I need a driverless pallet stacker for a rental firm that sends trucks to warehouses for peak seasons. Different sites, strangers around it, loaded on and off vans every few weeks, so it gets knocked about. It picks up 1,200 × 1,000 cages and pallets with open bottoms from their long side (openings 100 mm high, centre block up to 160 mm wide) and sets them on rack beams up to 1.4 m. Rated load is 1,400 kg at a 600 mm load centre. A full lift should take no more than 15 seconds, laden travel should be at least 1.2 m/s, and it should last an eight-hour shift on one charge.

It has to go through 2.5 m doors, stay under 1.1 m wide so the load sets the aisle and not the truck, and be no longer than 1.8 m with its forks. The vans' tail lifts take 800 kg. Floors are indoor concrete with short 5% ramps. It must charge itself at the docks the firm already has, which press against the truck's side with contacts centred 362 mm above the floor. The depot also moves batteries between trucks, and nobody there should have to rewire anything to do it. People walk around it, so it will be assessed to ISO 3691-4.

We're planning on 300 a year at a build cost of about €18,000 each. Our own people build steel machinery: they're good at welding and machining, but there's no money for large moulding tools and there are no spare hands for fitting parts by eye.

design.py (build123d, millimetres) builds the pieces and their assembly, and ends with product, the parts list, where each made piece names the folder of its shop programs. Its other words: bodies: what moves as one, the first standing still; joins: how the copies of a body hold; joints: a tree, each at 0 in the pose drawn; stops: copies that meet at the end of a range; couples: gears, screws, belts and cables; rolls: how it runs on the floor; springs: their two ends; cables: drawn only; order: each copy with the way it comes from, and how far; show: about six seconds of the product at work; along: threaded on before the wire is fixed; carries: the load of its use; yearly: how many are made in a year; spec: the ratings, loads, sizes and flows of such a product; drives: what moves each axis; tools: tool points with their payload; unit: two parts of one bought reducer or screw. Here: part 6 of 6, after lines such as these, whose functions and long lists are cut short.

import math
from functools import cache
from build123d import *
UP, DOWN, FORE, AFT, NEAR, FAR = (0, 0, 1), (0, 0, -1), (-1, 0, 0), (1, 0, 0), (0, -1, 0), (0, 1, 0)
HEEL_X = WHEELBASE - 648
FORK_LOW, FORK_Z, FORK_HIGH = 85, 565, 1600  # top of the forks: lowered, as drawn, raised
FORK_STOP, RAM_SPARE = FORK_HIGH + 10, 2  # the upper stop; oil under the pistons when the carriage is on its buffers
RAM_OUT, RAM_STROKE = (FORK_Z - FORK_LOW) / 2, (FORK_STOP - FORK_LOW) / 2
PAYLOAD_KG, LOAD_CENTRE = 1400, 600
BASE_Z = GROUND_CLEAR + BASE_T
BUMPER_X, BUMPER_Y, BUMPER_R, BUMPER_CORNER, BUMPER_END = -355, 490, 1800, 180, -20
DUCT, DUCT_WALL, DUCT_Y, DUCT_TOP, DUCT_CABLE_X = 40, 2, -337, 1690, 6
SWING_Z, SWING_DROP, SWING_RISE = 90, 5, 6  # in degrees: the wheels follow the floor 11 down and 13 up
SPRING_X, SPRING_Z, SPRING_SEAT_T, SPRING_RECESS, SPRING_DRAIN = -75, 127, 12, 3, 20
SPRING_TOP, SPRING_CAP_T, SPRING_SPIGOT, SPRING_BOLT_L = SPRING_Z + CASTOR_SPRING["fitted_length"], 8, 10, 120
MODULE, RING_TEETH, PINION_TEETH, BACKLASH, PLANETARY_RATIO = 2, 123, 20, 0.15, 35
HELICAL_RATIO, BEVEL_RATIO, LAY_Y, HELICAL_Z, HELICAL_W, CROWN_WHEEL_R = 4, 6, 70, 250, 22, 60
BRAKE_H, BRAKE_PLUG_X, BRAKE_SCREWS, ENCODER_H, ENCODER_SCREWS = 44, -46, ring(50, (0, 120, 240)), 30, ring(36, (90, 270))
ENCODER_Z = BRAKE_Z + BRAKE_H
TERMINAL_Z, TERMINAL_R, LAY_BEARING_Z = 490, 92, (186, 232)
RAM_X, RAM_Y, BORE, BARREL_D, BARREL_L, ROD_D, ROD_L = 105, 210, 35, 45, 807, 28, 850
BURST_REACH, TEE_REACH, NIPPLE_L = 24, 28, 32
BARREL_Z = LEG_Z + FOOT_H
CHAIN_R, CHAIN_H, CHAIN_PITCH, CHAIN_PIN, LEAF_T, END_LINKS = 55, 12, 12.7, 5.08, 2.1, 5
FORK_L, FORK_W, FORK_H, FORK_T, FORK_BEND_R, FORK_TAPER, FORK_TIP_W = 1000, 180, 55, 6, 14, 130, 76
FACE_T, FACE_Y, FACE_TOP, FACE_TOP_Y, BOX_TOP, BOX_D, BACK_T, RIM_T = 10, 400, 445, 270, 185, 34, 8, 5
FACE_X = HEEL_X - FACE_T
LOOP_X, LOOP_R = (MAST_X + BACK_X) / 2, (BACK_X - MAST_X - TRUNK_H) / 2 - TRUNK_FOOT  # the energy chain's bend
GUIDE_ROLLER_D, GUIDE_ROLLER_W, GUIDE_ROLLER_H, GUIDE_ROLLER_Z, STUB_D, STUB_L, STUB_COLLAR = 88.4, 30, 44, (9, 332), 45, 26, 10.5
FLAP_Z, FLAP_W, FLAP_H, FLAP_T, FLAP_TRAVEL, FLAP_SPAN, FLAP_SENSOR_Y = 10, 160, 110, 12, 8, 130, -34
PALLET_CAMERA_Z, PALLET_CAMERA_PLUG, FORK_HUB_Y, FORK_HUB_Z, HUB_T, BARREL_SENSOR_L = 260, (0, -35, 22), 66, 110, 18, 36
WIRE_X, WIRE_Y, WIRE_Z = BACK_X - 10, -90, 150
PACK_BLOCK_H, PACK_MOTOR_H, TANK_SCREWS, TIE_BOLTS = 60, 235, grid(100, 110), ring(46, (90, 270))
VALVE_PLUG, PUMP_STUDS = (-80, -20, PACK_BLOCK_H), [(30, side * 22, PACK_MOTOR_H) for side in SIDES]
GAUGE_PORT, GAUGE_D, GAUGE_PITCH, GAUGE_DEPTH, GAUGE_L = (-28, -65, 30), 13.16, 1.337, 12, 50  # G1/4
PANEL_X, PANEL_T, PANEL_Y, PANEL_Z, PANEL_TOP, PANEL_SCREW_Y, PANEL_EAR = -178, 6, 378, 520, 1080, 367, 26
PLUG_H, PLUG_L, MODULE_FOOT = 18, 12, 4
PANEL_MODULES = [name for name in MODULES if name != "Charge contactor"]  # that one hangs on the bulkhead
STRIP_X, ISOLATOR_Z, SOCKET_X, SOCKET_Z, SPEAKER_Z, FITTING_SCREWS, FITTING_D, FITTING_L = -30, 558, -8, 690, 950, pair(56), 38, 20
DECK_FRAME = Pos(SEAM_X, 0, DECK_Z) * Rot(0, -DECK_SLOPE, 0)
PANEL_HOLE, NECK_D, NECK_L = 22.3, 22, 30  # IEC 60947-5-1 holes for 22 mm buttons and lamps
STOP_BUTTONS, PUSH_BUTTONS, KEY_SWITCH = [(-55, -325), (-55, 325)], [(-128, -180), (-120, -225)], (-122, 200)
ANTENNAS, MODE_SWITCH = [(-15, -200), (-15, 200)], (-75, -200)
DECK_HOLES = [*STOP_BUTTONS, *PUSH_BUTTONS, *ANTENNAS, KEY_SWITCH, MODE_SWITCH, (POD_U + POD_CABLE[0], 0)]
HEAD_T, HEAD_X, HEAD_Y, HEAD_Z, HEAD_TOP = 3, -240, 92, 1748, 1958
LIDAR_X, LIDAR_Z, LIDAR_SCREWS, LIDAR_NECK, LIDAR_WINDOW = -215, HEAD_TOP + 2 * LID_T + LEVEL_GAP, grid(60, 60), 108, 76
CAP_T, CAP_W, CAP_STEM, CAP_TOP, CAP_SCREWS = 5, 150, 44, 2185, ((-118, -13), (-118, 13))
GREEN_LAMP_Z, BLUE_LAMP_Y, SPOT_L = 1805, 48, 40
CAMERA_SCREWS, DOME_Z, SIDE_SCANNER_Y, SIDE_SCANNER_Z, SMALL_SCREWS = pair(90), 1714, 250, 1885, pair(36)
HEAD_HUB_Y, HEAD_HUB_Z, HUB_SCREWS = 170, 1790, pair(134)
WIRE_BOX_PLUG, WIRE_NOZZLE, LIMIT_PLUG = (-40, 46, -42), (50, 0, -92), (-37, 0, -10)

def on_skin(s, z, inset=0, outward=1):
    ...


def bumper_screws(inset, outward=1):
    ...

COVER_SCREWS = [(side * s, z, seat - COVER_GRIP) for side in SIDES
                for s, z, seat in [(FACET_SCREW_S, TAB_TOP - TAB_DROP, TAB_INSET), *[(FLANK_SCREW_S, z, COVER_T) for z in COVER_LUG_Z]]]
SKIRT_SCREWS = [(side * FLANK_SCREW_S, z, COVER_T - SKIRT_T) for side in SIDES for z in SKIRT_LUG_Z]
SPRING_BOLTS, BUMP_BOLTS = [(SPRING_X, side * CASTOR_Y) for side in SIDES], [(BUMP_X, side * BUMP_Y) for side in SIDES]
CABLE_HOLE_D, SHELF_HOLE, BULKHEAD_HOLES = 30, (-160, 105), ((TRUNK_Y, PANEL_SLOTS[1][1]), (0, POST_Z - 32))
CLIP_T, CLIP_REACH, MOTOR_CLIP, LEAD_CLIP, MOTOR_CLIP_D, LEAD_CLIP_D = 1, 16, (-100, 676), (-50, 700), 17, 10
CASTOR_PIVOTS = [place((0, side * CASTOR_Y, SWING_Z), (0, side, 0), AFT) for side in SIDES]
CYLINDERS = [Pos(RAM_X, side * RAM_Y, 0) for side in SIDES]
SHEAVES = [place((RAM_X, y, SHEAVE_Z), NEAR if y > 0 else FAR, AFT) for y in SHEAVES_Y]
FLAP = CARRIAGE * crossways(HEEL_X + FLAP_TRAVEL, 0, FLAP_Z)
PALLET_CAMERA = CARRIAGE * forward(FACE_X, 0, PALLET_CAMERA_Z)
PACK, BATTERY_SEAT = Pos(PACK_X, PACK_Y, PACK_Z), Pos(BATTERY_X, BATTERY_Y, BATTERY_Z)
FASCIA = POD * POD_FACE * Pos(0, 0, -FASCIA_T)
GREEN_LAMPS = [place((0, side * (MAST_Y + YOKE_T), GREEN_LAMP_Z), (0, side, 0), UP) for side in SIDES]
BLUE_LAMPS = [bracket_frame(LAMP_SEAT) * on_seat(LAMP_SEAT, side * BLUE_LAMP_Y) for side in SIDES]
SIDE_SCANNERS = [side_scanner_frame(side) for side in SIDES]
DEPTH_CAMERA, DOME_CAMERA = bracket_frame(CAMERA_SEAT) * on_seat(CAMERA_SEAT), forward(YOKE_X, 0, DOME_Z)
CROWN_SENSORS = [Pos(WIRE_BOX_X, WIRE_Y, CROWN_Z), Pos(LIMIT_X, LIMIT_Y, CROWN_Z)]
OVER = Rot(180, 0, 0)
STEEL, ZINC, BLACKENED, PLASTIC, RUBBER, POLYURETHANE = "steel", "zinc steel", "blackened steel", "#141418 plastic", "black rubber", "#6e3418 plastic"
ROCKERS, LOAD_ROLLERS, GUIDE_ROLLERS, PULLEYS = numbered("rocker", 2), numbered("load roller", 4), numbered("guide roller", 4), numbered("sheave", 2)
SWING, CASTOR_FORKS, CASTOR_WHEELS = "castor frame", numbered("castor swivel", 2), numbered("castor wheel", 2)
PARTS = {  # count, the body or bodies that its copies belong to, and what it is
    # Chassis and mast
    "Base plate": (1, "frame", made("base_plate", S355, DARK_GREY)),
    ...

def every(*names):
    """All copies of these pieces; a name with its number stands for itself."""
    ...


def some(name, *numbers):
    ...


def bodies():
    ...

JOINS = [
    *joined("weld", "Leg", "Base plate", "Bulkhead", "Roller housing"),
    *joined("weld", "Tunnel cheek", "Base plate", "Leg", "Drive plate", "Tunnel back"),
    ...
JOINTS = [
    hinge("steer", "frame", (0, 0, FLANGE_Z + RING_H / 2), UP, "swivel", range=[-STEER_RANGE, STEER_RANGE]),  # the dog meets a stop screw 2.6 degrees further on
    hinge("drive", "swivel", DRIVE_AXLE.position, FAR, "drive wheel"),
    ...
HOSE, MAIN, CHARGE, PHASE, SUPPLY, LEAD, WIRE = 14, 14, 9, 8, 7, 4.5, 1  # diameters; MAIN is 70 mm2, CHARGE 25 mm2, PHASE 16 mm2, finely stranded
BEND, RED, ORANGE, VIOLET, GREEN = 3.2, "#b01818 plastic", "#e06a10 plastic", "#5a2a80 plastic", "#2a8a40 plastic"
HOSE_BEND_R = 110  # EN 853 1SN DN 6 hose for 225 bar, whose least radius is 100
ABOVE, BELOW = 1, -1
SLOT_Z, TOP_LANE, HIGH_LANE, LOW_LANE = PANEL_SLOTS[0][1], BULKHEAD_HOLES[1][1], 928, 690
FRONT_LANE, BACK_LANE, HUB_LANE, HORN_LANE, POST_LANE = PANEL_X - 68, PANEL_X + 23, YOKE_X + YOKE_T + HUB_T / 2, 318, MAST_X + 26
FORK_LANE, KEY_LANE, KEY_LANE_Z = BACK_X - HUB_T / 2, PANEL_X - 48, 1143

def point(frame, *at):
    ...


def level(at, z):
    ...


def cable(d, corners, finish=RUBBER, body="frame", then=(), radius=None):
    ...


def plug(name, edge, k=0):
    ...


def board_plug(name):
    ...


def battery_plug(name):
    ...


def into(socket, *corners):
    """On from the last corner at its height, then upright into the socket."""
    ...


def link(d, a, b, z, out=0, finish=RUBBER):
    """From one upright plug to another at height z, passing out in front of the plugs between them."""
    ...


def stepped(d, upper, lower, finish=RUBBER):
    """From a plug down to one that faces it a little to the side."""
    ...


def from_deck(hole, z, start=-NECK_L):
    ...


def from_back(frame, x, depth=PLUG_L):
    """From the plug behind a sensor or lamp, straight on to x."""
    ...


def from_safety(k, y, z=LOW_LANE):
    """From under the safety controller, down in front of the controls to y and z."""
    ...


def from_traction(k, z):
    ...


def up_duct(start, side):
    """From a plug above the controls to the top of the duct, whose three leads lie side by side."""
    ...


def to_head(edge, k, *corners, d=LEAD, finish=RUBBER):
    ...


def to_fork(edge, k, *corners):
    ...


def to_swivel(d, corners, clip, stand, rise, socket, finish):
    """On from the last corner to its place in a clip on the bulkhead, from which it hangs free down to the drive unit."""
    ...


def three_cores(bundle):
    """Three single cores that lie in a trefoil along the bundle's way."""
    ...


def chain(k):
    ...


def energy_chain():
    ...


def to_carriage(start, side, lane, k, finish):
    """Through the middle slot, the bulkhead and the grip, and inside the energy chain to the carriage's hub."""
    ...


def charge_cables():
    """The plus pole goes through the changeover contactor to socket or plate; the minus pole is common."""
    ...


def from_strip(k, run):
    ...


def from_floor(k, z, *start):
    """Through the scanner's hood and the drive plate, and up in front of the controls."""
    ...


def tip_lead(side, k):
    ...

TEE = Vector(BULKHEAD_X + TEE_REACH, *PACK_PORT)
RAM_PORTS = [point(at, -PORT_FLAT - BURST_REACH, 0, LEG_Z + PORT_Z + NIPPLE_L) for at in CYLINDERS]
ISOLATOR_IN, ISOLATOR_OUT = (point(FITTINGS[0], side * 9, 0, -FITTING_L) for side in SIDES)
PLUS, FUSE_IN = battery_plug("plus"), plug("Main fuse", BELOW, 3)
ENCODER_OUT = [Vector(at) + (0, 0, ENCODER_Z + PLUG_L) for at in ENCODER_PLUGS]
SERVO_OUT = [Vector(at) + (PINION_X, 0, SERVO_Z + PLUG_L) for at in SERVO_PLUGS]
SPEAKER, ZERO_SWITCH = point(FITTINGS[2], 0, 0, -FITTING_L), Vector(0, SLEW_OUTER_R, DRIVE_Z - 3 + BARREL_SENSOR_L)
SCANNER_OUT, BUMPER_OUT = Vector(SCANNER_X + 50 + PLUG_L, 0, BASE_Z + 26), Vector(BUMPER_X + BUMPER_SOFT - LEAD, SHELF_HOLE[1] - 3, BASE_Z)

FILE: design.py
# Rails, none of them tied to the chassis
#   B+  24 V 235 A, 450 A peak: battery and its pole fuse, isolator, 300 A fuse, contactor, then the traction and pump controllers; B- returns to the battery
#   S+  24 V 25 A:  40 A steering fuse, then the steering drive, which returns by the pump controller's B- stud
#   K+  24 V 5 A:   10 A key fuse, the power relay's first pole, then both controllers' key inputs, which keep them awake through a stop and precharge them
#   C+  24 V 8 A:   15 A control fuse, the power relay's second pole, converter, then the computer, safety controller, radio and I/O board
#   Charge 29 V 100 A: the battery's own 125 A fuse and charge relay, then the changeover contactor: at rest to the socket, pulled in to the contact plate.
#     The battery's dock output pulls it in only while the computer reports the truck docked, so the plate is dead on the hand charger, the socket in the dock,
#     and both without a charger. The same lead brings the charge lamp's feed
# On and off
#   The key's first contact feeds the power relay's coil from the key fuse; the coil returns by the traction controller's B- stud. Its second contact tells
#   the safety controller, which stops the truck, drops the contactor and has the computer shut down. 60 s later the relay drops K+ and C+.
#   The steering drive sleeps without the 24 V that its enable lead brings
# Drives and outputs
#   Drive motor, 65 A and 200 A peak; its encoder's first output and winding sensor: traction controller, three single cores and a lead that hang over the steering axis
#   Brake, two coils of 0.5 A: safety controller, one four-core lead that hangs with them
#   Steering servo, 21 A and 45 A peak, and its encoder's first output: steering drive, two cables
#   Pump motor, 170 A and 250 A peak: pump controller, two single cores. Lowering valve, 0.8 A: pump controller, one lead
#   Speaker: I/O board, one lead. Blue and green lamps: I/O board, up the post to the head's hub
# Stop
#   The safety controller opens the contactor and reads its mirror contact. As a second channel it takes the safe enable from the traction, pump and
#   steering drives, a lead each, which also shuts the lowering valve. The brake's 5 N m stage falls in at once and stops the empty truck at 1.5 m/s2.
#   The 7 N m stage falls in with it, unless both channels of the pressure sensor read 8 to 35 bar, a raised carriage with under 200 kg: then 1.5 s later.
#   If the channels differ, fail or read less, both stages act at once and only 0.3 m/s is allowed
# Inputs
#   Stop and reset buttons, key and mode switches, bumper and floor scanner: safety controller, a lead each; side scanners: up the post to the head's hub
#   Second outputs of the drive and steering encoders, zero switch, pressure sensor, and up the duct the height encoder and top sensor: safety controller,
#     a lead each. By these it picks the scanners' fields, trips on overspeed, and allows only 0.3 m/s in tight turns, forks first or with the forks raised.
#     It reports to the computer through the radio's switch
#   Tip sensors and load sensor: safety controller; pallet camera: the radio's switch; from the carriage's hub by the two cables in the energy chain
#   Start button, which starts the work: I/O board, one lead
#   Lidar and head cameras: computer, Ethernet up the duct to the head's hub. Touch screen and inertial sensor: computer, a lead each
#   CAN (violet) joins computer, I/O board, steering drive, both controllers, battery and service socket. There is no fan
CABLES = [
    chain(0), chain(1), energy_chain(),
    cable(HOSE, [TEE - (0, NIPPLE_L), level(RAM_PORTS[0], TEE.Z), RAM_PORTS[0]], radius=HOSE_BEND_R),
    cable(HOSE, [TEE - (0, 0, NIPPLE_L), level(TEE, 560), level(RAM_PORTS[1], 440), RAM_PORTS[1]], radius=HOSE_BEND_R),
    {"d": WIRE, "finish": STEEL, "through": [["frame", list(point(CROWN_SENSORS[0], WIRE_NOZZLE)), list(DOWN)],
                                             ["carriage", [WIRE_X, WIRE_Y, FORK_Z + WIRE_Z], list(DOWN)]]},
    # B+ and B-
    cable(MAIN, [PLUS, level(PLUS, ISOLATOR_Z), (ISOLATOR_IN.X, PLUS.Y, ISOLATOR_Z), ISOLATOR_IN], RED),
    cable(MAIN, [ISOLATOR_OUT, (ISOLATOR_OUT.X, FUSE_IN.Y, ISOLATOR_Z), level(FUSE_IN, 720), FUSE_IN], RED),
    link(MAIN, plug("Main fuse", ABOVE), plug("Contactor", ABOVE), 917, 0, RED),
    stepped(MAIN, plug("Contactor", BELOW), plug("Traction controller", ABOVE, 1), RED),
    link(MAIN, plug("Contactor", BELOW, 1), plug("Pump controller", ABOVE, 2), 722, 29, RED),
    link(MAIN, battery_plug("minus"), plug("Traction controller", BELOW, 4), 470),
    link(MAIN, plug("Traction controller", BELOW, 5), plug("Pump controller", BELOW), 470),
    *[cable(MAIN, into(point(PACK * Pos(0, 0, PACK_BLOCK_H + PLUG_L), stud), a, level(a, LOW_LANE), (BACK_LANE, a.Y, 745), (BACK_LANE, a.Y, 965)), finish)
      for a, stud, finish in zip([plug("Pump controller", ABOVE, k) for k in (5, 6)], PUMP_STUDS, (RED, RUBBER))],
    link(SUPPLY, plug("Main fuse", BELOW, 1), plug("Steering drive", BELOW), 742, 38, RED),
    stepped(SUPPLY, plug("Steering drive", BELOW, 4), plug("Pump controller", ABOVE)),
    # Charging
    *charge_cables(),
    stepped(LEAD, battery_plug("dock"), plug("Charge contactor", ABOVE, 3)),
    cable(LEAD, [*from_strip(0, 115), (a := plug("Charge contactor", ABOVE)) + (0, 0, 20), a]),
    # K+ and C+
    cable(LEAD, [*from_deck((KEY_SWITCH[0] - 6, KEY_SWITCH[1]), KEY_LANE_Z), (KEY_LANE, 170, KEY_LANE_Z), (KEY_LANE, -300, KEY_LANE_Z),
                 level(a := plug("Power relay", ABOVE), PANEL_TOP), a]),
    link(LEAD, plug("Power relay", BELOW), plug("Traction controller", BELOW), 495),
    stepped(LEAD, plug("Main fuse", BELOW, 2), plug("Power relay", ABOVE, 3), RED),
    link(LEAD, plug("Power relay", ABOVE, 4), plug("Traction controller", ABOVE), 685, 0, RED),
    link(LEAD, plug("Traction controller", BELOW, 2), plug("Pump controller", BELOW, 1), 495, 18, RED),
    stepped(LEAD, plug("Main fuse", BELOW), plug("Power relay", ABOVE, 2), RED),
    link(LEAD, plug("Power relay", ABOVE, 1), plug("Converter", BELOW, 1), 753, 26, RED),
    stepped(LEAD, plug("Converter", BELOW), plug("Traction controller", ABOVE, 4)),
    stepped(LEAD, plug("Computer", BELOW, 3), plug("Converter", ABOVE), RED),
    link(LEAD, plug("Converter", ABOVE, 1), plug("Safety controller", BELOW), 922, 0, RED),
    link(LEAD, plug("Converter", ABOVE, 2), plug("Radio", BELOW, 1), 912, 28, RED),
    link(LEAD, plug("Converter", ABOVE, 3), board_plug("supply"), 888, 18, RED),
    # Motors. The loops to the drive unit hang 160 longer than drawn, for full lock
    *three_cores(to_swivel(MOTOR_CLIP_D, [*(a := from_traction(3, 717)), a[1] + (70, 0)], MOTOR_CLIP, 0, 0,
                           Vector(13 - TERMINAL_R, 0, TERMINAL_Z + 22 + PLUG_L), ORANGE)),
    to_swivel(LEAD, from_traction(2, SLOT_Z), LEAD_CLIP, 0, 0, ENCODER_OUT[1], GREEN),
    link(SUPPLY, plug("Steering drive", BELOW, 2), SERVO_OUT[0], SLOT_Z, 0, ORANGE),
    link(LEAD, plug("Steering drive", BELOW, 3), SERVO_OUT[1], SLOT_Z, 0, GREEN),
    # CAN and Ethernet
    *[link(LEAD, plug("Computer", BELOW, k), socket, 922, 30 - 10 * k, VIOLET)
      for k, socket in enumerate((plug("Inertial sensor", BELOW), board_plug("bus"), plug("Steering drive", ABOVE)))],
    link(LEAD, plug("Steering drive", BELOW, 1), plug("Traction controller", ABOVE, 5), 730, 0, VIOLET),
    stepped(LEAD, plug("Steering drive", BELOW, 5), plug("Pump controller", ABOVE, 1), VIOLET),
    link(LEAD, plug("Traction controller", BELOW, 3), battery_plug("data"), 450, 0, VIOLET),
    cable(LEAD, into(plug("Traction controller", BELOW, 1), *(a := from_strip(1, 25)), b := a[1] - (50, 0), level(b, 480)), VIOLET),
    link(LEAD, plug("Computer", ABOVE, 2), plug("Radio", ABOVE, 1), 1094, 30, GREEN),
    link(LEAD, plug("Safety controller", ABOVE, 8), plug("Radio", ABOVE), 1094, 0, GREEN),
    to_carriage(plug("Radio", BELOW), 1, FRONT_LANE - 9, 1, GREEN),
    # Safety circuit: outputs
    link(LEAD, plug("Safety controller", BELOW, 1), plug("Contactor", ABOVE, 1), 902, 38),
    link(LEAD, plug("Safety controller", BELOW, 5), plug("Steering drive", ABOVE, 1), 895, 10),
    *[cable(LEAD, into(socket, *from_safety(k, socket.Y))) for k, socket in ((2, plug("Traction controller", ABOVE, 6)), (12, plug("Pump controller", ABOVE, 3)))],
    to_swivel(LEAD, from_safety(4, -74), LEAD_CLIP, 4, 2.3, Vector(BRAKE_PLUG_X, 0, ENCODER_Z + PLUG_L), RUBBER),
    # Safety circuit: inputs
    to_swivel(LEAD, from_safety(3, -82), LEAD_CLIP, 4, -2.3, ENCODER_OUT[0], GREEN),
    cable(LEAD, into(SERVO_OUT[2], *from_safety(6, 30)), GREEN),
    from_floor(7, 430, SCANNER_OUT, Vector(SHELF_HOLE[0] + 5, 0, SCANNER_OUT.Z)),
    from_floor(8, 440, BUMPER_OUT, level(BUMPER_OUT, SCANNER_OUT.Z), Vector(SHELF_HOLE[0] - 6, BUMPER_OUT.Y, SCANNER_OUT.Z)),
    to_carriage(plug("Safety controller", BELOW, 9), -1, FRONT_LANE, 2, RUBBER),
    cable(LEAD, into(ZERO_SWITCH, *from_safety(10, 98))),
    cable(LEAD, [*from_safety(11, 107), (BACK_LANE, 110, LOW_LANE), (a := point(PACK, GAUGE_PORT) - (0, GAUGE_L)) - (0, 30), a]),
    cable(LEAD, [*up_duct(plug("Safety controller", ABOVE, 4), 0), (DUCT_CABLE_X, -230, 1845), (DUCT_CABLE_X, (a := point(CROWN_SENSORS[0], WIRE_BOX_PLUG)).Y, 1845),
                 level(a - (20, 0), 1845), a - (20, 0), a], GREEN),
    cable(LEAD, [*up_duct(plug("Safety controller", ABOVE, 5), 1), (DUCT_CABLE_X, -220, 1835), (DUCT_CABLE_X, (a := point(CROWN_SENSORS[1], LIMIT_PLUG)).Y, 1835),
                 level(a - (20, 0), 1835), a - (20, 0), a]),
    *[cable(LEAD, into(plug("Safety controller", ABOVE, k), *from_deck(hole, z)))
      for k, hole, z in ((0, PUSH_BUTTONS[0], 1108), (1, STOP_BUTTONS[0], 1102), (2, MODE_SWITCH, 1108), (3, STOP_BUTTONS[1], 1102), (7, KEY_SWITCH, 1136))],
    # Deck and body
    cable(LEAD, into(plug("Computer", ABOVE, 1), *from_deck(DECK_HOLES[-1], 1120, 26)), GREEN),
    *[cable(LEAD, into(plug("Radio", ABOVE, k), *from_deck(hole, 1112))) for k, hole in enumerate(ANTENNAS, 2)],
    cable(LEAD, into(b := board_plug("start"), *from_deck(PUSH_BUTTONS[1], 1136), (-236, -195, 1130), (-236, b.Y, 1130), (-236, b.Y, 875))),
    cable(LEAD, into(b := point(PACK, VALVE_PLUG), a := plug("Pump controller", ABOVE, 4), level(a, SLOT_Z), (a.X - 24, a.Y + 18, SLOT_Z), (a.X - 24, b.Y + 6, SLOT_Z))),
    cable(LEAD, [a := board_plug("horn"), level(a, 765), (a.X, HORN_LANE, 735), (BACK_LANE, HORN_LANE, 735),
                 (BACK_LANE, HORN_LANE, SPEAKER_Z), (STRIP_X, HORN_LANE, SPEAKER_Z), SPEAKER]),
    # Head
    to_head(ABOVE, 4, a := board_plug("head"), level(a, 880), (a.X - 28, a.Y + 24, 940), (a.X - 28, a.Y + 24, TOP_LANE - 5), (-20, 4, TOP_LANE), (POST_LANE, 4, TOP_LANE),
            (POST_LANE, 4, 1860), d=SUPPLY),
    to_head(ABOVE, 3, a := plug("Safety controller", ABOVE, 6), level(a, TOP_LANE), (-120, -4, TOP_LANE), (POST_LANE, -4, TOP_LANE), (POST_LANE, -24, 1860), d=SUPPLY),
    to_head(BELOW, 4, *up_duct(plug("Computer", ABOVE), -1), (-60, DUCT_Y + 40, DUCT_TOP + 12), finish=GREEN),
    to_head(ABOVE, 0, (LIDAR_X, 0, LIDAR_Z - PLUG_L), (LIDAR_X, 0, 1945), (-150, 35, 1885), (HUB_LANE, 35, 1885)),
    to_head(ABOVE, 1, *from_back(DEPTH_CAMERA, HEAD_X + 10), (HUB_LANE, 0, 1905)),
    to_head(BELOW, 2, *from_back(DOME_CAMERA, -90)),
    to_head(ABOVE, 2, *from_back(SIDE_SCANNERS[0], -80), (-80, 125, SIDE_SCANNER_Z)),
    to_head(ABOVE, 6, *from_back(SIDE_SCANNERS[1], -70), (-70, 218, SIDE_SCANNER_Z)),
    *[to_head(BELOW, k, *from_back(at, HEAD_X + 30, NECK_L), (HUB_LANE, at.position.Y, 1800), (HUB_LANE, at.position.Y, 1735 - 8 * k))
      for k, at in enumerate(BLUE_LAMPS[::-1])],
    to_head(BELOW, 3, point(GREEN_LAMPS[0], 0, 0, -NECK_L), (0, -300, GREEN_LAMP_Z), (-40, -280, GREEN_LAMP_Z), (-40, HEAD_HUB_Y, 1720)),
    to_head(BELOW, 6, point(GREEN_LAMPS[1], 0, 0, -NECK_L), (0, 300, GREEN_LAMP_Z), (0, 300, 1720)),
    # Carriage
    to_fork(ABOVE, 6, a := point(PALLET_CAMERA, PALLET_CAMERA_PLUG), a - (0, 0, 25)),
    to_fork(BELOW, 6, *from_back(FLAP * Pos(FLAP_SENSOR_Y, 0), FORK_LANE, FLAP_TRAVEL + 1 + BARREL_SENSOR_L)),
    tip_lead(-1, 4), tip_lead(1, 2),
]

# ---------------------------------------------------------------- order of assembly

def put(way, travel, *names):
    return {"put": every(*names), "from": list(way), "travel": travel}


def steered(moves, *names):
    return {"put": every(*names), "path": [list(move) for move in moves]}


def group(name, *steps):
    return {"group": name, "steps": list(steps)}


def facing(frame):
    return tuple(Plane(frame).z_dir)


def bearing(name, number, way):
    return put(way, 90, f"{name} inner ring-{number}", f"{name} outer ring-{number}")


def wheel_steps(kind, k, slot):
    """A load roller or castor wheel with its bearings; slot counts both kinds together."""
    # "poured": the tyre is moulded onto its core
    return group(f"{kind} wheel {k}", {"put": [f"{kind} core-{k}"]}, {"put": [f"{kind} tyre-{k}"], "in_place": "poured"},
                 bearing(f"{kind} bearing", 2 * k - 1, NEAR), put(FAR, 70, f"Distance tube-{slot}"), bearing(f"{kind} bearing", 2 * k, FAR),
                 put(NEAR, 30, f"Bearing spacer-{2 * slot - 1}"), put(FAR, 30, f"Bearing spacer-{2 * slot}"),
                 *([put(NEAR, 100, f"Roller axle-{k}")] if kind == "Roller" else []))


def bogie_steps(k):
    a, b, outside = 2 * k - 1, 2 * k, (NEAR, FAR)[k - 1]
    return [wheel_steps("Roller", a, a), wheel_steps("Roller", b, b),
            group(f"bogie {k}", {"put": [f"Rocker-{a}"]}, put(NEAR, 30, f"Rocker bush-{a}"), put(FAR, 40, f"@Roller wheel {a}"), put(FAR, 100, f"@Roller wheel {b}"),
                  put(FAR, 30, f"Rocker-{b}"), put(FAR, 30, f"Rocker bush-{b}")),
            put(UP, 120, f"@bogie {k}"), put(outside, 150, f"Rocker pin-{k}"), put(UP, 40, f"Rocker set screw-{k}")]


def castor_groups(k):
    both, outward = (2 * k - 1, 2 * k), Plane(CASTOR_PIVOTS[k - 1]).z_dir
    return [wheel_steps("Castor", k, 4 + k),
            group(f"castor fork {k}", {"put": [f"Castor crown-{k}"]}, put(UP, 30, f"Kingpin-{k}"), put(DOWN, 30, *some("Castor cheek", *both)), put(DOWN, 150, f"@Castor wheel {k}"),
                  put(FAR, 120, f"Castor axle-{k}"), put(NEAR, 40, f"Axle nut-{k}")),
            group(f"castor pivot {k}", {"put": [f"Pivot block-{k}"]}, bearing("Pivot bearing", k, outward),
                  put(outward, 30, f"Pivot spacer-{both[0]}"), put(-outward, 30, f"Pivot spacer-{both[1]}"))]


def castor_steps(k):
    outward = Plane(CASTOR_PIVOTS[k - 1]).z_dir
    return [bearing("Swivel bearing", 2 * k - 1, DOWN), put(DOWN, 90, f"Kingpin tube-{k}"), bearing("Swivel bearing", 2 * k, DOWN),
            put(DOWN, 150, f"@castor fork {k}"), put(UP, 40, f"Kingpin spacer-{k}"), put(UP, 40, f"Kingpin nut-{k}"),
            put(AFT, 80, f"@castor pivot {k}"), put(-outward, 120, f"Castor axle-{2 + k}"), put(outward, 40, f"Axle nut-{2 + k}")]


def castor_frame_steps():
    """The springs go in at their free length; the nuts are run down their bolts only when the frame is screwed fast."""
    return [*castor_groups(1), *castor_groups(2),
            group("castors", {"put": every("Castor beam")}, put(AFT, 40, "Castor carrier"), put(AFT, 80, "Castor arm"), put(UP, 120, "Spring seat"),
                  *castor_steps(1), *castor_steps(2), put(UP, 120, "Castor spring"), put(UP, 40, "Spring cap")),
            steered([(0, 0, BASE_Z + 2), (-400, 0, 0)], "@castors"), put(AFT, 200, "Pivot block screw"),
            put(FORE, 250, "Preload nut"), put(FORE, 250, "Preload lock nut"), put(UP, 130, "Preload bolt"), put(UP, 30, "Bump lock nut"), put(UP, 150, "Bump bolt")]


def door_steps(name, way, lugs, screws):
    return [group(name.lower(), {"put": every(name)}, put(FORE, 60, *some("Cover lug", *lugs))), put(way, 80, f"@{name.lower()}"), put(way, 40, *some("Door screw", *screws))]


def cylinder_steps(k):
    return [group(f"gland {k}", {"put": [f"Cylinder gland-{k}"]}, put(DOWN, 40, f"Rod seal-{k}"), put(DOWN, 40, f"Rod bush-{k}"), put(UP, 30, f"Rod wiper-{k}"),
                  put(DOWN, 30, f"Gland O-ring-{k}")),
            group(f"rod {k}", {"put": [f"Piston-{k}"]}, put(DOWN, 30, f"Piston seal-{k}"), put(UP, 40, f"Piston rod-{k}")),
            group(f"cylinder {k}", {"put": [f"Cylinder foot-{k}"]}, put(UP, 30, f"Cylinder barrel-{k}"), put(UP, 50, f"Cylinder collar-{k}"),
                  put(UP, 650, f"@rod {k}"), put(UP, 350, f"@gland {k}"), put(FORE, 40, f"Burst valve-{k}", f"Breather-{k}")),
            steered([(0, 0, 15), (250, 0, 0)], f"@cylinder {k}")]


def sheave_steps(k):
    nut_side, out = Plane(SHEAVES[k - 1]).z_dir, (0, 0, 900)
    return [group(f"sheave {k}", {"put": [f"Sheave-{k}"]}, *[bearing("Sheave bearing", n, nut_side) for n in (2 * k - 1, 2 * k)],
                  put(nut_side, 30, f"Sheave spacer-{2 * k - 1}"), put(-nut_side, 30, f"Sheave spacer-{2 * k}")),
            put(UP, 150, f"@sheave {k}"), steered([nut_side * -90, out], f"Sheave pin-{k}"), steered([nut_side * 26, out], f"Axle nut-{4 + k}")]


def anchor_steps(k, nut_from):
    return [group(f"anchor {k}", {"put": [f"Chain anchor-{k}"]}, put(UP, 40, f"Chain end-{k}"), put(FAR, 40, f"Anchor pin-{k}"),
                  {"put": [f"Split pin-{k}"], "in_place": "opened"}, put(DOWN, 80, f"Anchor lock nut-{k}")),
            put(UP, 70, f"@anchor {k}"), steered([(0, 0, -45), (nut_from, 0, 0)], f"Anchor nut-{k}")]


DECK_UP, DECK_DOWN, PITCHED = facing(DECK_FRAME), facing(DECK_FRAME * OVER), Plane(DEPTH_CAMERA).z_dir
ORDER = [
    # The chassis is welded in a jig; then the slewing ring's seat is faced, the dowel holes are reamed, and it is painted
    {"put": every("Base plate")}, put(UP, 60, "Leg"), put(AFT, 60, "Roller housing"),
    put(UP, 60, "Tunnel cheek"), put(UP, 60, "Drive plate"), put(UP, 400, "Tunnel back"), put(UP, 400, "Bulkhead"),
    put(AFT, 200, "Leg gusset"), put(AFT, 200, "Upright"), put(AFT, 200, "Mast shoe"),
    put(FORE, 60, "Mast tie"), put(AFT, 150, "Anchor bracket"), put(FORE, 60, "Battery tray"),
    put(NEAR, 100, "Near side plate"), put(FAR, 100, "Far side plate"), put(NEAR, 100, "Sill-1"), put(FAR, 100, "Sill-2"),
    put(NEAR, 100, "Door lintel-1"), put(FAR, 100, "Door lintel-2"), put(FORE, 200, "Door batten"), put(FORE, 200, *some("Cover lug", 1, 2, 3, 6, 7, 8, 9, 12)),
    group("deck frame", {"put": every("Deck plate")}, put(DOWN, 60, "Cover tab"), put(DECK_UP, 60, "Lifting eye")), steered([(-10, 0, 10), (-400, 0, 0)], "@deck frame"),
    steered([(0, 0, 10), (-400, 0, 0)], "Cable duct"), put(AFT, 150, "Sensor post"), put(FORE, 150, "Guard tab"),
    put(UP, 40, "Grab rail"), put(AFT, 150, "Energy chain trough"),
    # Running gear
    *bogie_steps(1), *bogie_steps(2), *castor_frame_steps(),
    put(NEAR, 40, "Lashing bolt-1"), put(FAR, 40, "Lashing bolt-2"), put(UP, 40, *some("Buffer", 1, 2)), put(DOWN, 340, "Steering stop screw"),
    put(AFT, 150, "Trunk grommet", "Twin grommet"), put(UP, 70, "Cable grip", "Shelf grommet"), put(DECK_DOWN, 20, "Lead grommet-1"),
    put(FORE, 250, "Motor cable clip", "Lead clip"), put(FORE, 250, "Clip screw"),
    group("drive motor", {"put": every("Drive motor housing", "Drive motor stator", "Drive motor rotor", "Rotor bearing")}, put(DOWN, 40, "Input pinion")),
    group("slewing ring", {"put": every("Slewing gear ring", "Slewing inner ring")}, put(UP, 30, "Ring dowel"), put(DOWN, 30, "Gear case dowel")),
    group("drive unit",
          {"put": every("Gear case", "Wheel shaft", "Wheel shaft seal", "Outer taper bearing", "Inner taper bearing", "Lay shaft", "Lay shaft bearing")},
          put(UP, 80, "@drive motor"), put(UP, 260, "Motor screw"),
          put(UP, 90, "Brake body", "Brake disc"), put(UP, 90, "Brake screw"), put(UP, 50, "Drive encoder", "Code disc"), put(UP, 60, "Encoder screw"),
          put(UP, 350, "@slewing ring"), put(DOWN, 40, "Gear case screw"), put(UP, 40, "Steering dog screw"),
          put(NEAR, 180, "Drive rim", "Drive tyre"), put(NEAR, 120, "Wheel screw")),
    put(DOWN, 650, "@drive unit"), steered([(0, 0, 40), (250, 0, 0)], *some("Slewing ring screw", 1, 2, 7, 8)),
    steered([(0, 0, 40), (-250, 0, 0)], *some("Slewing ring screw", 3, 4, 5, 6)), put(FORE, 250, "Terminal box"), put(FORE, 60, "Terminal screw"),
    put(UP, 60, "Zero switch"), put(UP, 40, "Zero switch nut"),
    group("steering gear", {"put": every("Steering gearbox", "Steering shaft", "Steering sun")}, put(AFT, 60, "Pinion key"), put(DOWN, 50, "Steering pinion"),
          put(DOWN, 30, "Pinion washer"), put(DOWN, 30, "Pinion screw"), put(UP, 60, "Steering motor stator", "Steering motor rotor"), put(UP, 170, "Servo screw"),
          put(DOWN, 30, "Gearbox dowel")),
    steered([(0, 0, 80), (-250, 0, 0)], "@steering gear"), steered([(0, 0, 270), (-250, 0, 0)], "Steering gearbox screw"),
    # Lift
    group("power pack", {"put": every("Valve block")}, put(DOWN, 230, "Oil tank"), put(UP, 90, "Tank screw"), put(UP, 30, "Pump motor"), put(UP, 270, "Motor tie bolt"),
          put(NEAR, 40, "Pressure sensor")),
    put(FORE, 400, "@power pack"), put(AFT, 150, "Pack screw"), put(AFT, 150, "Hose tee"), put(AFT, 150, "Motor guard"), put(AFT, 150, "Guard screw"),
    put(AFT, 150, "Energy chain end-1"), put(AFT, 150, *some("Energy chain screw", 1, 2)),
    *anchor_steps(1, 200), *anchor_steps(2, 200), *cylinder_steps(1), *cylinder_steps(2), put(AFT, 60, "Cylinder clamp"), put(AFT, 60, "Clamp screw"),
    group("carriage back", {"put": every("Back plate")}, put(FORE, 80, "Chain lug")),
    group("carriage", {"put": every("Face plate")}, put(DOWN, 300, "Fork rib"), put(FORE, 60, "Heel block"), put(FORE, 850, "Fork conduit"), put(UP, 600, "Fork"),
          put(DOWN, 60, "Fork nose", "Fork doubler"), put(FORE, 60, "Carriage rim"), put(FORE, 60, "@carriage back"), put(FORE, 120, "Roller plate"),
          *[put(way, 50, *some(name, *numbers)) for name in ("Guide roller stub", "Guide roller", "Thrust head") for way, numbers in ((NEAR, (1, 2)), (FAR, (3, 4)))],
          put(AFT, 30, *some("Flap bush", 1, 3)), put(FORE, 30, *some("Flap bush", 2, 4)),
          put(AFT, 60, "Tip sensor", "Load sensor"), put(AFT, 30, *some("Tip sensor nut", 1, 2)), put(FORE, 60, *some("Tip sensor nut", 3, 4)),
          put(FORE, 200, "Load sensor nut"), put(AFT, 80, "Spring seat screw"), put(AFT, 80, "Flap spring"), put(AFT, 60, "Load flap"), put(FORE, 200, "Flap shoulder screw"),
          put(FORE, 200, "Pallet camera", "Sensor hub-2", "Wire eye", "Energy chain end-2"),
          put(FORE, 200, "Carriage fitting screw", *some("Energy chain screw", 3, 4)), *anchor_steps(3, -200), *anchor_steps(4, -200)),
    put(UP, 1550, "@carriage"),
    group("crosshead", {"put": every("Crosshead")}, put(UP, 40, "Sheave lug", "Idler lug"), put(UP, 100, "Idler"), put(NEAR, 70, "Idler screw")),
    put(UP, 800, "@crosshead"), put(UP, 160, "Crosshead screw"),
    *sheave_steps(1), *sheave_steps(2),
    group("crown", {"put": every("Mast crown")}, put(DOWN, 30, "Height encoder", "Top sensor", *some("Buffer", 3, 4)), put(UP, 30, "Crown sensor screw")),
    put(UP, 150, "@crown"), put(UP, 50, "Crown screw"), steered([(-4, 0, 0), (0, 20, 0), (-150, 0, 0)], "Mast guard"), put(FORE, 60, "Mast guard screw"),
    put(NEAR, 40, "Grease screw-1"), put(FAR, 40, "Grease screw-2"),
    # Supply and controls
    put(FORE, 300, "Charge contactor"), put(FORE, 300, "Charge contactor screw"), put(NEAR, 60, "Charge lamp", "Service socket"), put(FAR, 40, "Strip nut"),
    steered([(0, 0, 28), (-60, 0, 0), (0, 0, -27), (-400, 0, 0)], "Battery strap"), put(FORE, 60, "Strap screw"),
    group("controls", {"put": every("Electrical plate")}, put(FORE, 20, "Near slot edging", "Middle slot edging", "Far slot edging"), put(FORE, 40, *PANEL_MODULES),
          put(FORE, 90, "Module screw"), put(FORE, 90, "Board pillar"), put(FORE, 90, "IO board"), put(FORE, 90, "Board screw")),
    put(FORE, 250, "@controls"), put(FORE, 150, "Plate screw"),
    # The battery slides in from a trolley behind the wired controls, under its slackened straps, and is plugged in from below
    put(NEAR, 650, "Battery", "Battery runner"), put(NEAR, 80, "Battery stop"), put(UP, 60, "Battery screw"),
    *door_steps("Battery door", NEAR, (4, 5), (1, 2, 3, 4)), *door_steps("Pump door", FAR, (10, 11), (5, 6, 7, 8)),
    put(NEAR, 60, "Isolator", "Charging socket"), put(FAR, 60, "Speaker"), put(NEAR, 40, *some("Fitting screw", 1, 2, 3, 4)), put(FAR, 40, *some("Fitting screw", 5, 6)),
    put(NEAR, 60, "Charging plate"), put(NEAR, 40, "Charging plate screw"), put(NEAR, 40, "Charging contact"), put(NEAR, 40, "Contact screw"),
    # Head and deck
    group("lidar", {"put": every("Levelling plate")}, put(UP, 40, "Lidar", "Lidar window"), put(DOWN, 30, "Lidar screw"), put(UP, 240, "Lidar cap"), put(UP, 240, "Lidar cap screw")),
    group("spots", {"put": every("Lamp bracket")}, *[put(PITCHED, 60, f"Spot lamp-{k}", f"Spot lens-{k}") for k in (1, 2)], put(-PITCHED, 60, *some("Lamp nut", 3, 4))),
    group("camera", {"put": every("Camera bracket")}, put(PITCHED, 60, "Depth camera"), put(-PITCHED, 60, *some("Head sensor screw", 1, 2))),

    group("head", {"put": every("Head yoke")}, put(FORE, 40, "Head box"), put(UP, 40, "Head lid"),
          put(PITCHED, 60, "@spots"), put(FORE, 120, "@camera"), put(AFT, 350, "Bracket screw"),
          put(NEAR, 50, "Green lamp-1"), put(FAR, 50, "Green lamp-2"), put(FAR, 50, "Lamp nut-1"), put(NEAR, 50, "Lamp nut-2"),
          put(FORE, 200, "Dome camera", "Side scanner"), put(AFT, 350, *every("Head sensor screw")[2:]), put(AFT, 220, "Sensor hub-1"), put(AFT, 220, "Head hub screw"),
          put(UP, 40, "Levelling stud", "Lead grommet-2"), put(UP, 40, *some("Levelling nut", 1, 2, 3)), put(UP, 50, "@lidar"), put(UP, 30, *some("Levelling nut", 4, 5, 6))),
    put(FORE, 400, "@head"), put(NEAR, 40, *some("Yoke screw", 1, 2, 3)), put(FAR, 40, *some("Yoke screw", 4, 5, 6)),
    put(DECK_UP, 40, "Deck pillar"),
    group("deck", {"put": every("Deck")}, put(DECK_UP, 50, "Stop button", "Push button", "Antenna", "Key switch"), put(DECK_DOWN, 50, "Deck nut"),
          put(DECK_UP, 100, "Screen pod"), put(facing(FASCIA), 100, *some("Pod washer", 1, 2, 3, 4)), put(DECK_DOWN, 50, *some("Pod washer", 5, 6, 7, 8)),
          put(facing(FASCIA), 100, "Pod nut"), put(DECK_DOWN, 50, "Pod screw"), put(facing(FASCIA), 80, "Screen fascia"),
          put(facing(FASCIA), 80, "Touch screen", "Screen glass"), put(facing(FASCIA), 40, "Screen screw")),
    put(DECK_UP, 60, "@deck"), put(DECK_UP, 60, "Deck screw"),
    # Covers
    group("hood", {"put": every("Scanner hood")}, put(AFT, 50, "Hood grommet")),
    put(FORE, 250, "@hood"), steered([(0, 0, 108), (-250, 0, 0)], "Hood screw"), put(FORE, 150, "Floor scanner"), put(UP, 130, "Scanner screw"),
    put(FORE, 350, "Bumper rail"), *[put(facing(at), 40, f"Bumper screw-{k + 1}") for k, at in enumerate(bumper_screws(0))], put(FORE, 350, "Bumper"),
    put(-Plane(DECK_FRAME).x_dir, 350, "Cover"), *[put(facing(on_skin(*seat)), 40, f"Cover screw-{k + 1}") for k, seat in enumerate(COVER_SCREWS)],
    group("skirt", {"put": every("Skirt")}, put(FORE, 60, "Kick plate")),
    put(FORE, 350, "@skirt"), *[put(facing(on_skin(*seat)), 40, f"Skirt screw-{k + 1}") for k, seat in enumerate(SKIRT_SCREWS)],
]


def forks_at(height):
    """The lift at this height, with the idlers that roll along."""
    travel = height - FORK_Z
    return {"lift": travel, "idler": -math.degrees(travel / 2 / LOOP_R), **dict.fromkeys(PULLEYS, -math.degrees(travel / 2 / CHAIN_R)),
            **dict.fromkeys(GUIDE_ROLLERS, math.degrees(2 * travel / GUIDE_ROLLER_D))}


SYSTEM_BAR, RATED_BAR, LIFT_EFFICIENCY = 200, 185, 0.93  # the rated load takes 166 bar
LIFT_PER_BAR = LIFT_EFFICIENCY * math.pi * BORE ** 2 / 40  # two cylinders, halved by the chains
LOAD_POINT = [HEEL_X + LOAD_CENTRE, 0, FORK_Z]

product = {
    "name": "Autonomous stacker forklift AGV",
    "yearly": 300,
    "pieces": {name: piece for name, (_, _, piece) in PARTS.items()},
    "bodies": bodies(),
    "joins": JOINS,
    "joints": JOINTS,
    "stops": [
        {"joint": "lift", "at": FORK_LOW - FORK_Z, "between": ["Roller plate-1", "Buffer-1"]},
        {"joint": "lift", "at": FORK_STOP - FORK_Z, "between": ["Roller plate-2", "Buffer-3"]},
        {"joint": "ram", "at": RAM_STROKE - RAM_OUT, "between": ["Piston-1", "Cylinder gland-1"]},
        {"joint": "flap", "at": 0, "between": ["Flap shoulder screw-1", "Back plate-1"]},
        {"joint": "flap", "at": FLAP_TRAVEL, "between": ["Load flap-1", "Face plate-1"]},
        {"joint": SWING, "at": -SWING_DROP, "between": ["Castor arm-1", "Base plate-1"]},
        {"joint": SWING, "at": SWING_RISE, "between": ["Castor beam-1", "Bump bolt-1"]},
    ],
    "couples": [
        {"follows": "ram", "drive": "lift", "ratio": 0.5, "cable": True},  # the rods drive the carriage, through leaf chains over their sheaves
        # The bought gearboxes' wheels are drawn at their pitch sizes, without teeth
        {"follows": "lay shaft", "drive": "drive", "ratio": BEVEL_RATIO, "between": ["Lay shaft-1", "Wheel shaft-1"], "unit": True},
        {"follows": "drive rotor", "drive": "lay shaft", "ratio": -HELICAL_RATIO, "between": ["Input pinion-1", "Lay shaft-1"], "unit": True},
        {"follows": "steering pinion", "drive": "steer", "ratio": -RING_TEETH / PINION_TEETH, "between": ["Steering pinion-1", "Slewing gear ring-1"]},
        {"follows": "steering rotor", "drive": "steering pinion", "ratio": PLANETARY_RATIO, "between": ["Steering sun-1", "Steering shaft-1"], "unit": True},
    ],
    "drives": [
        {"joint": "steer", "by": ["Steering motor stator-1", "Steering motor rotor-1"], "rated": 240, "peak": 480, "speed": 84},  # 1.27 N m through 215:1
        {"joint": "drive", "by": ["Drive motor stator-1", "Drive motor rotor-1"], "rated": 90, "peak": 270, "speed": 832, "brake": True},  # 4 N m through 24:1; 1.67 m/s empty
        # Both cylinders push, and the peak is the relief valve's setting. The lift's brake is the pack's check valve
        {"joint": "lift", "by": ["Cylinder barrel-1", "Piston rod-1"], "rated": round(LIFT_PER_BAR * RATED_BAR), "peak": round(LIFT_PER_BAR * SYSTEM_BAR), "speed": 115, "brake": True},
    ],
    "tools": [{"on": "Fork-1", "at": LOAD_POINT, "payload_kg": PAYLOAD_KG}],
    "rolls": {"along": AFT, "driven_by": "drive",
              "wheels": [["drive", "Drive tyre-1"], *map(list, zip(LOAD_ROLLERS + CASTOR_WHEELS, every("Roller tyre", "Castor tyre")))]},
    "springs": [
        *[{"copy": f"Castor spring-{k + 1}", "from": [SWING, [x, y, SPRING_Z]], "to": ["frame", [x, y, SPRING_TOP]]} for k, (x, y) in enumerate(SPRING_BOLTS)],
        {"copy": "Flap spring-1", "from": ["carriage", [FACE_X - BOX_D, 0, FORK_Z + FLAP_Z]], "to": ["flap", list(FLAP.position)]},
    ],
    "cables": CABLES,
    "order": ORDER,
    "carries": [{"on": every("Fork"), "newtons": round(PAYLOAD_KG * 9.81)}],
    "show": [
        {"move": {**forks_at(FORK_LOW), "steer": 60}, "seconds": 1},
        {"move": {"steer": -45}, "seconds": 0.8},
        {"move": {"steer": 0}, "seconds": 0.4},
        {"move": {"drive": 300}, "seconds": 1.2},
        {"move": {"flap": FLAP_TRAVEL}, "seconds": 0.2},
        {"move": forks_at(FORK_HIGH), "seconds": 2},
        {"move": {"drive": 0}, "seconds": 1.2},
        {"move": {**forks_at(FORK_Z), "flap": 0}, "seconds": 1.2},
    ],
    "spec": {"grams": 680000,
             "size": [HEEL_X + FORK_L - BUMPER_X, 2 * BUMPER_Y, CAP_TOP], "volts": 24, "run_hours": 8,
             "loads": [{"in": copy, "bar": SYSTEM_BAR} for copy in every("Cylinder barrel")],
             "flows": [{"of": "hydraulic oil", "bar": SYSTEM_BAR, "in": list(inlet - (0, 0, 4)), "out": list(point(at, 0, 0, BARREL_Z)), "bore": 6}
                       for inlet, at in zip(RAM_PORTS, CYLINDERS)]},
}
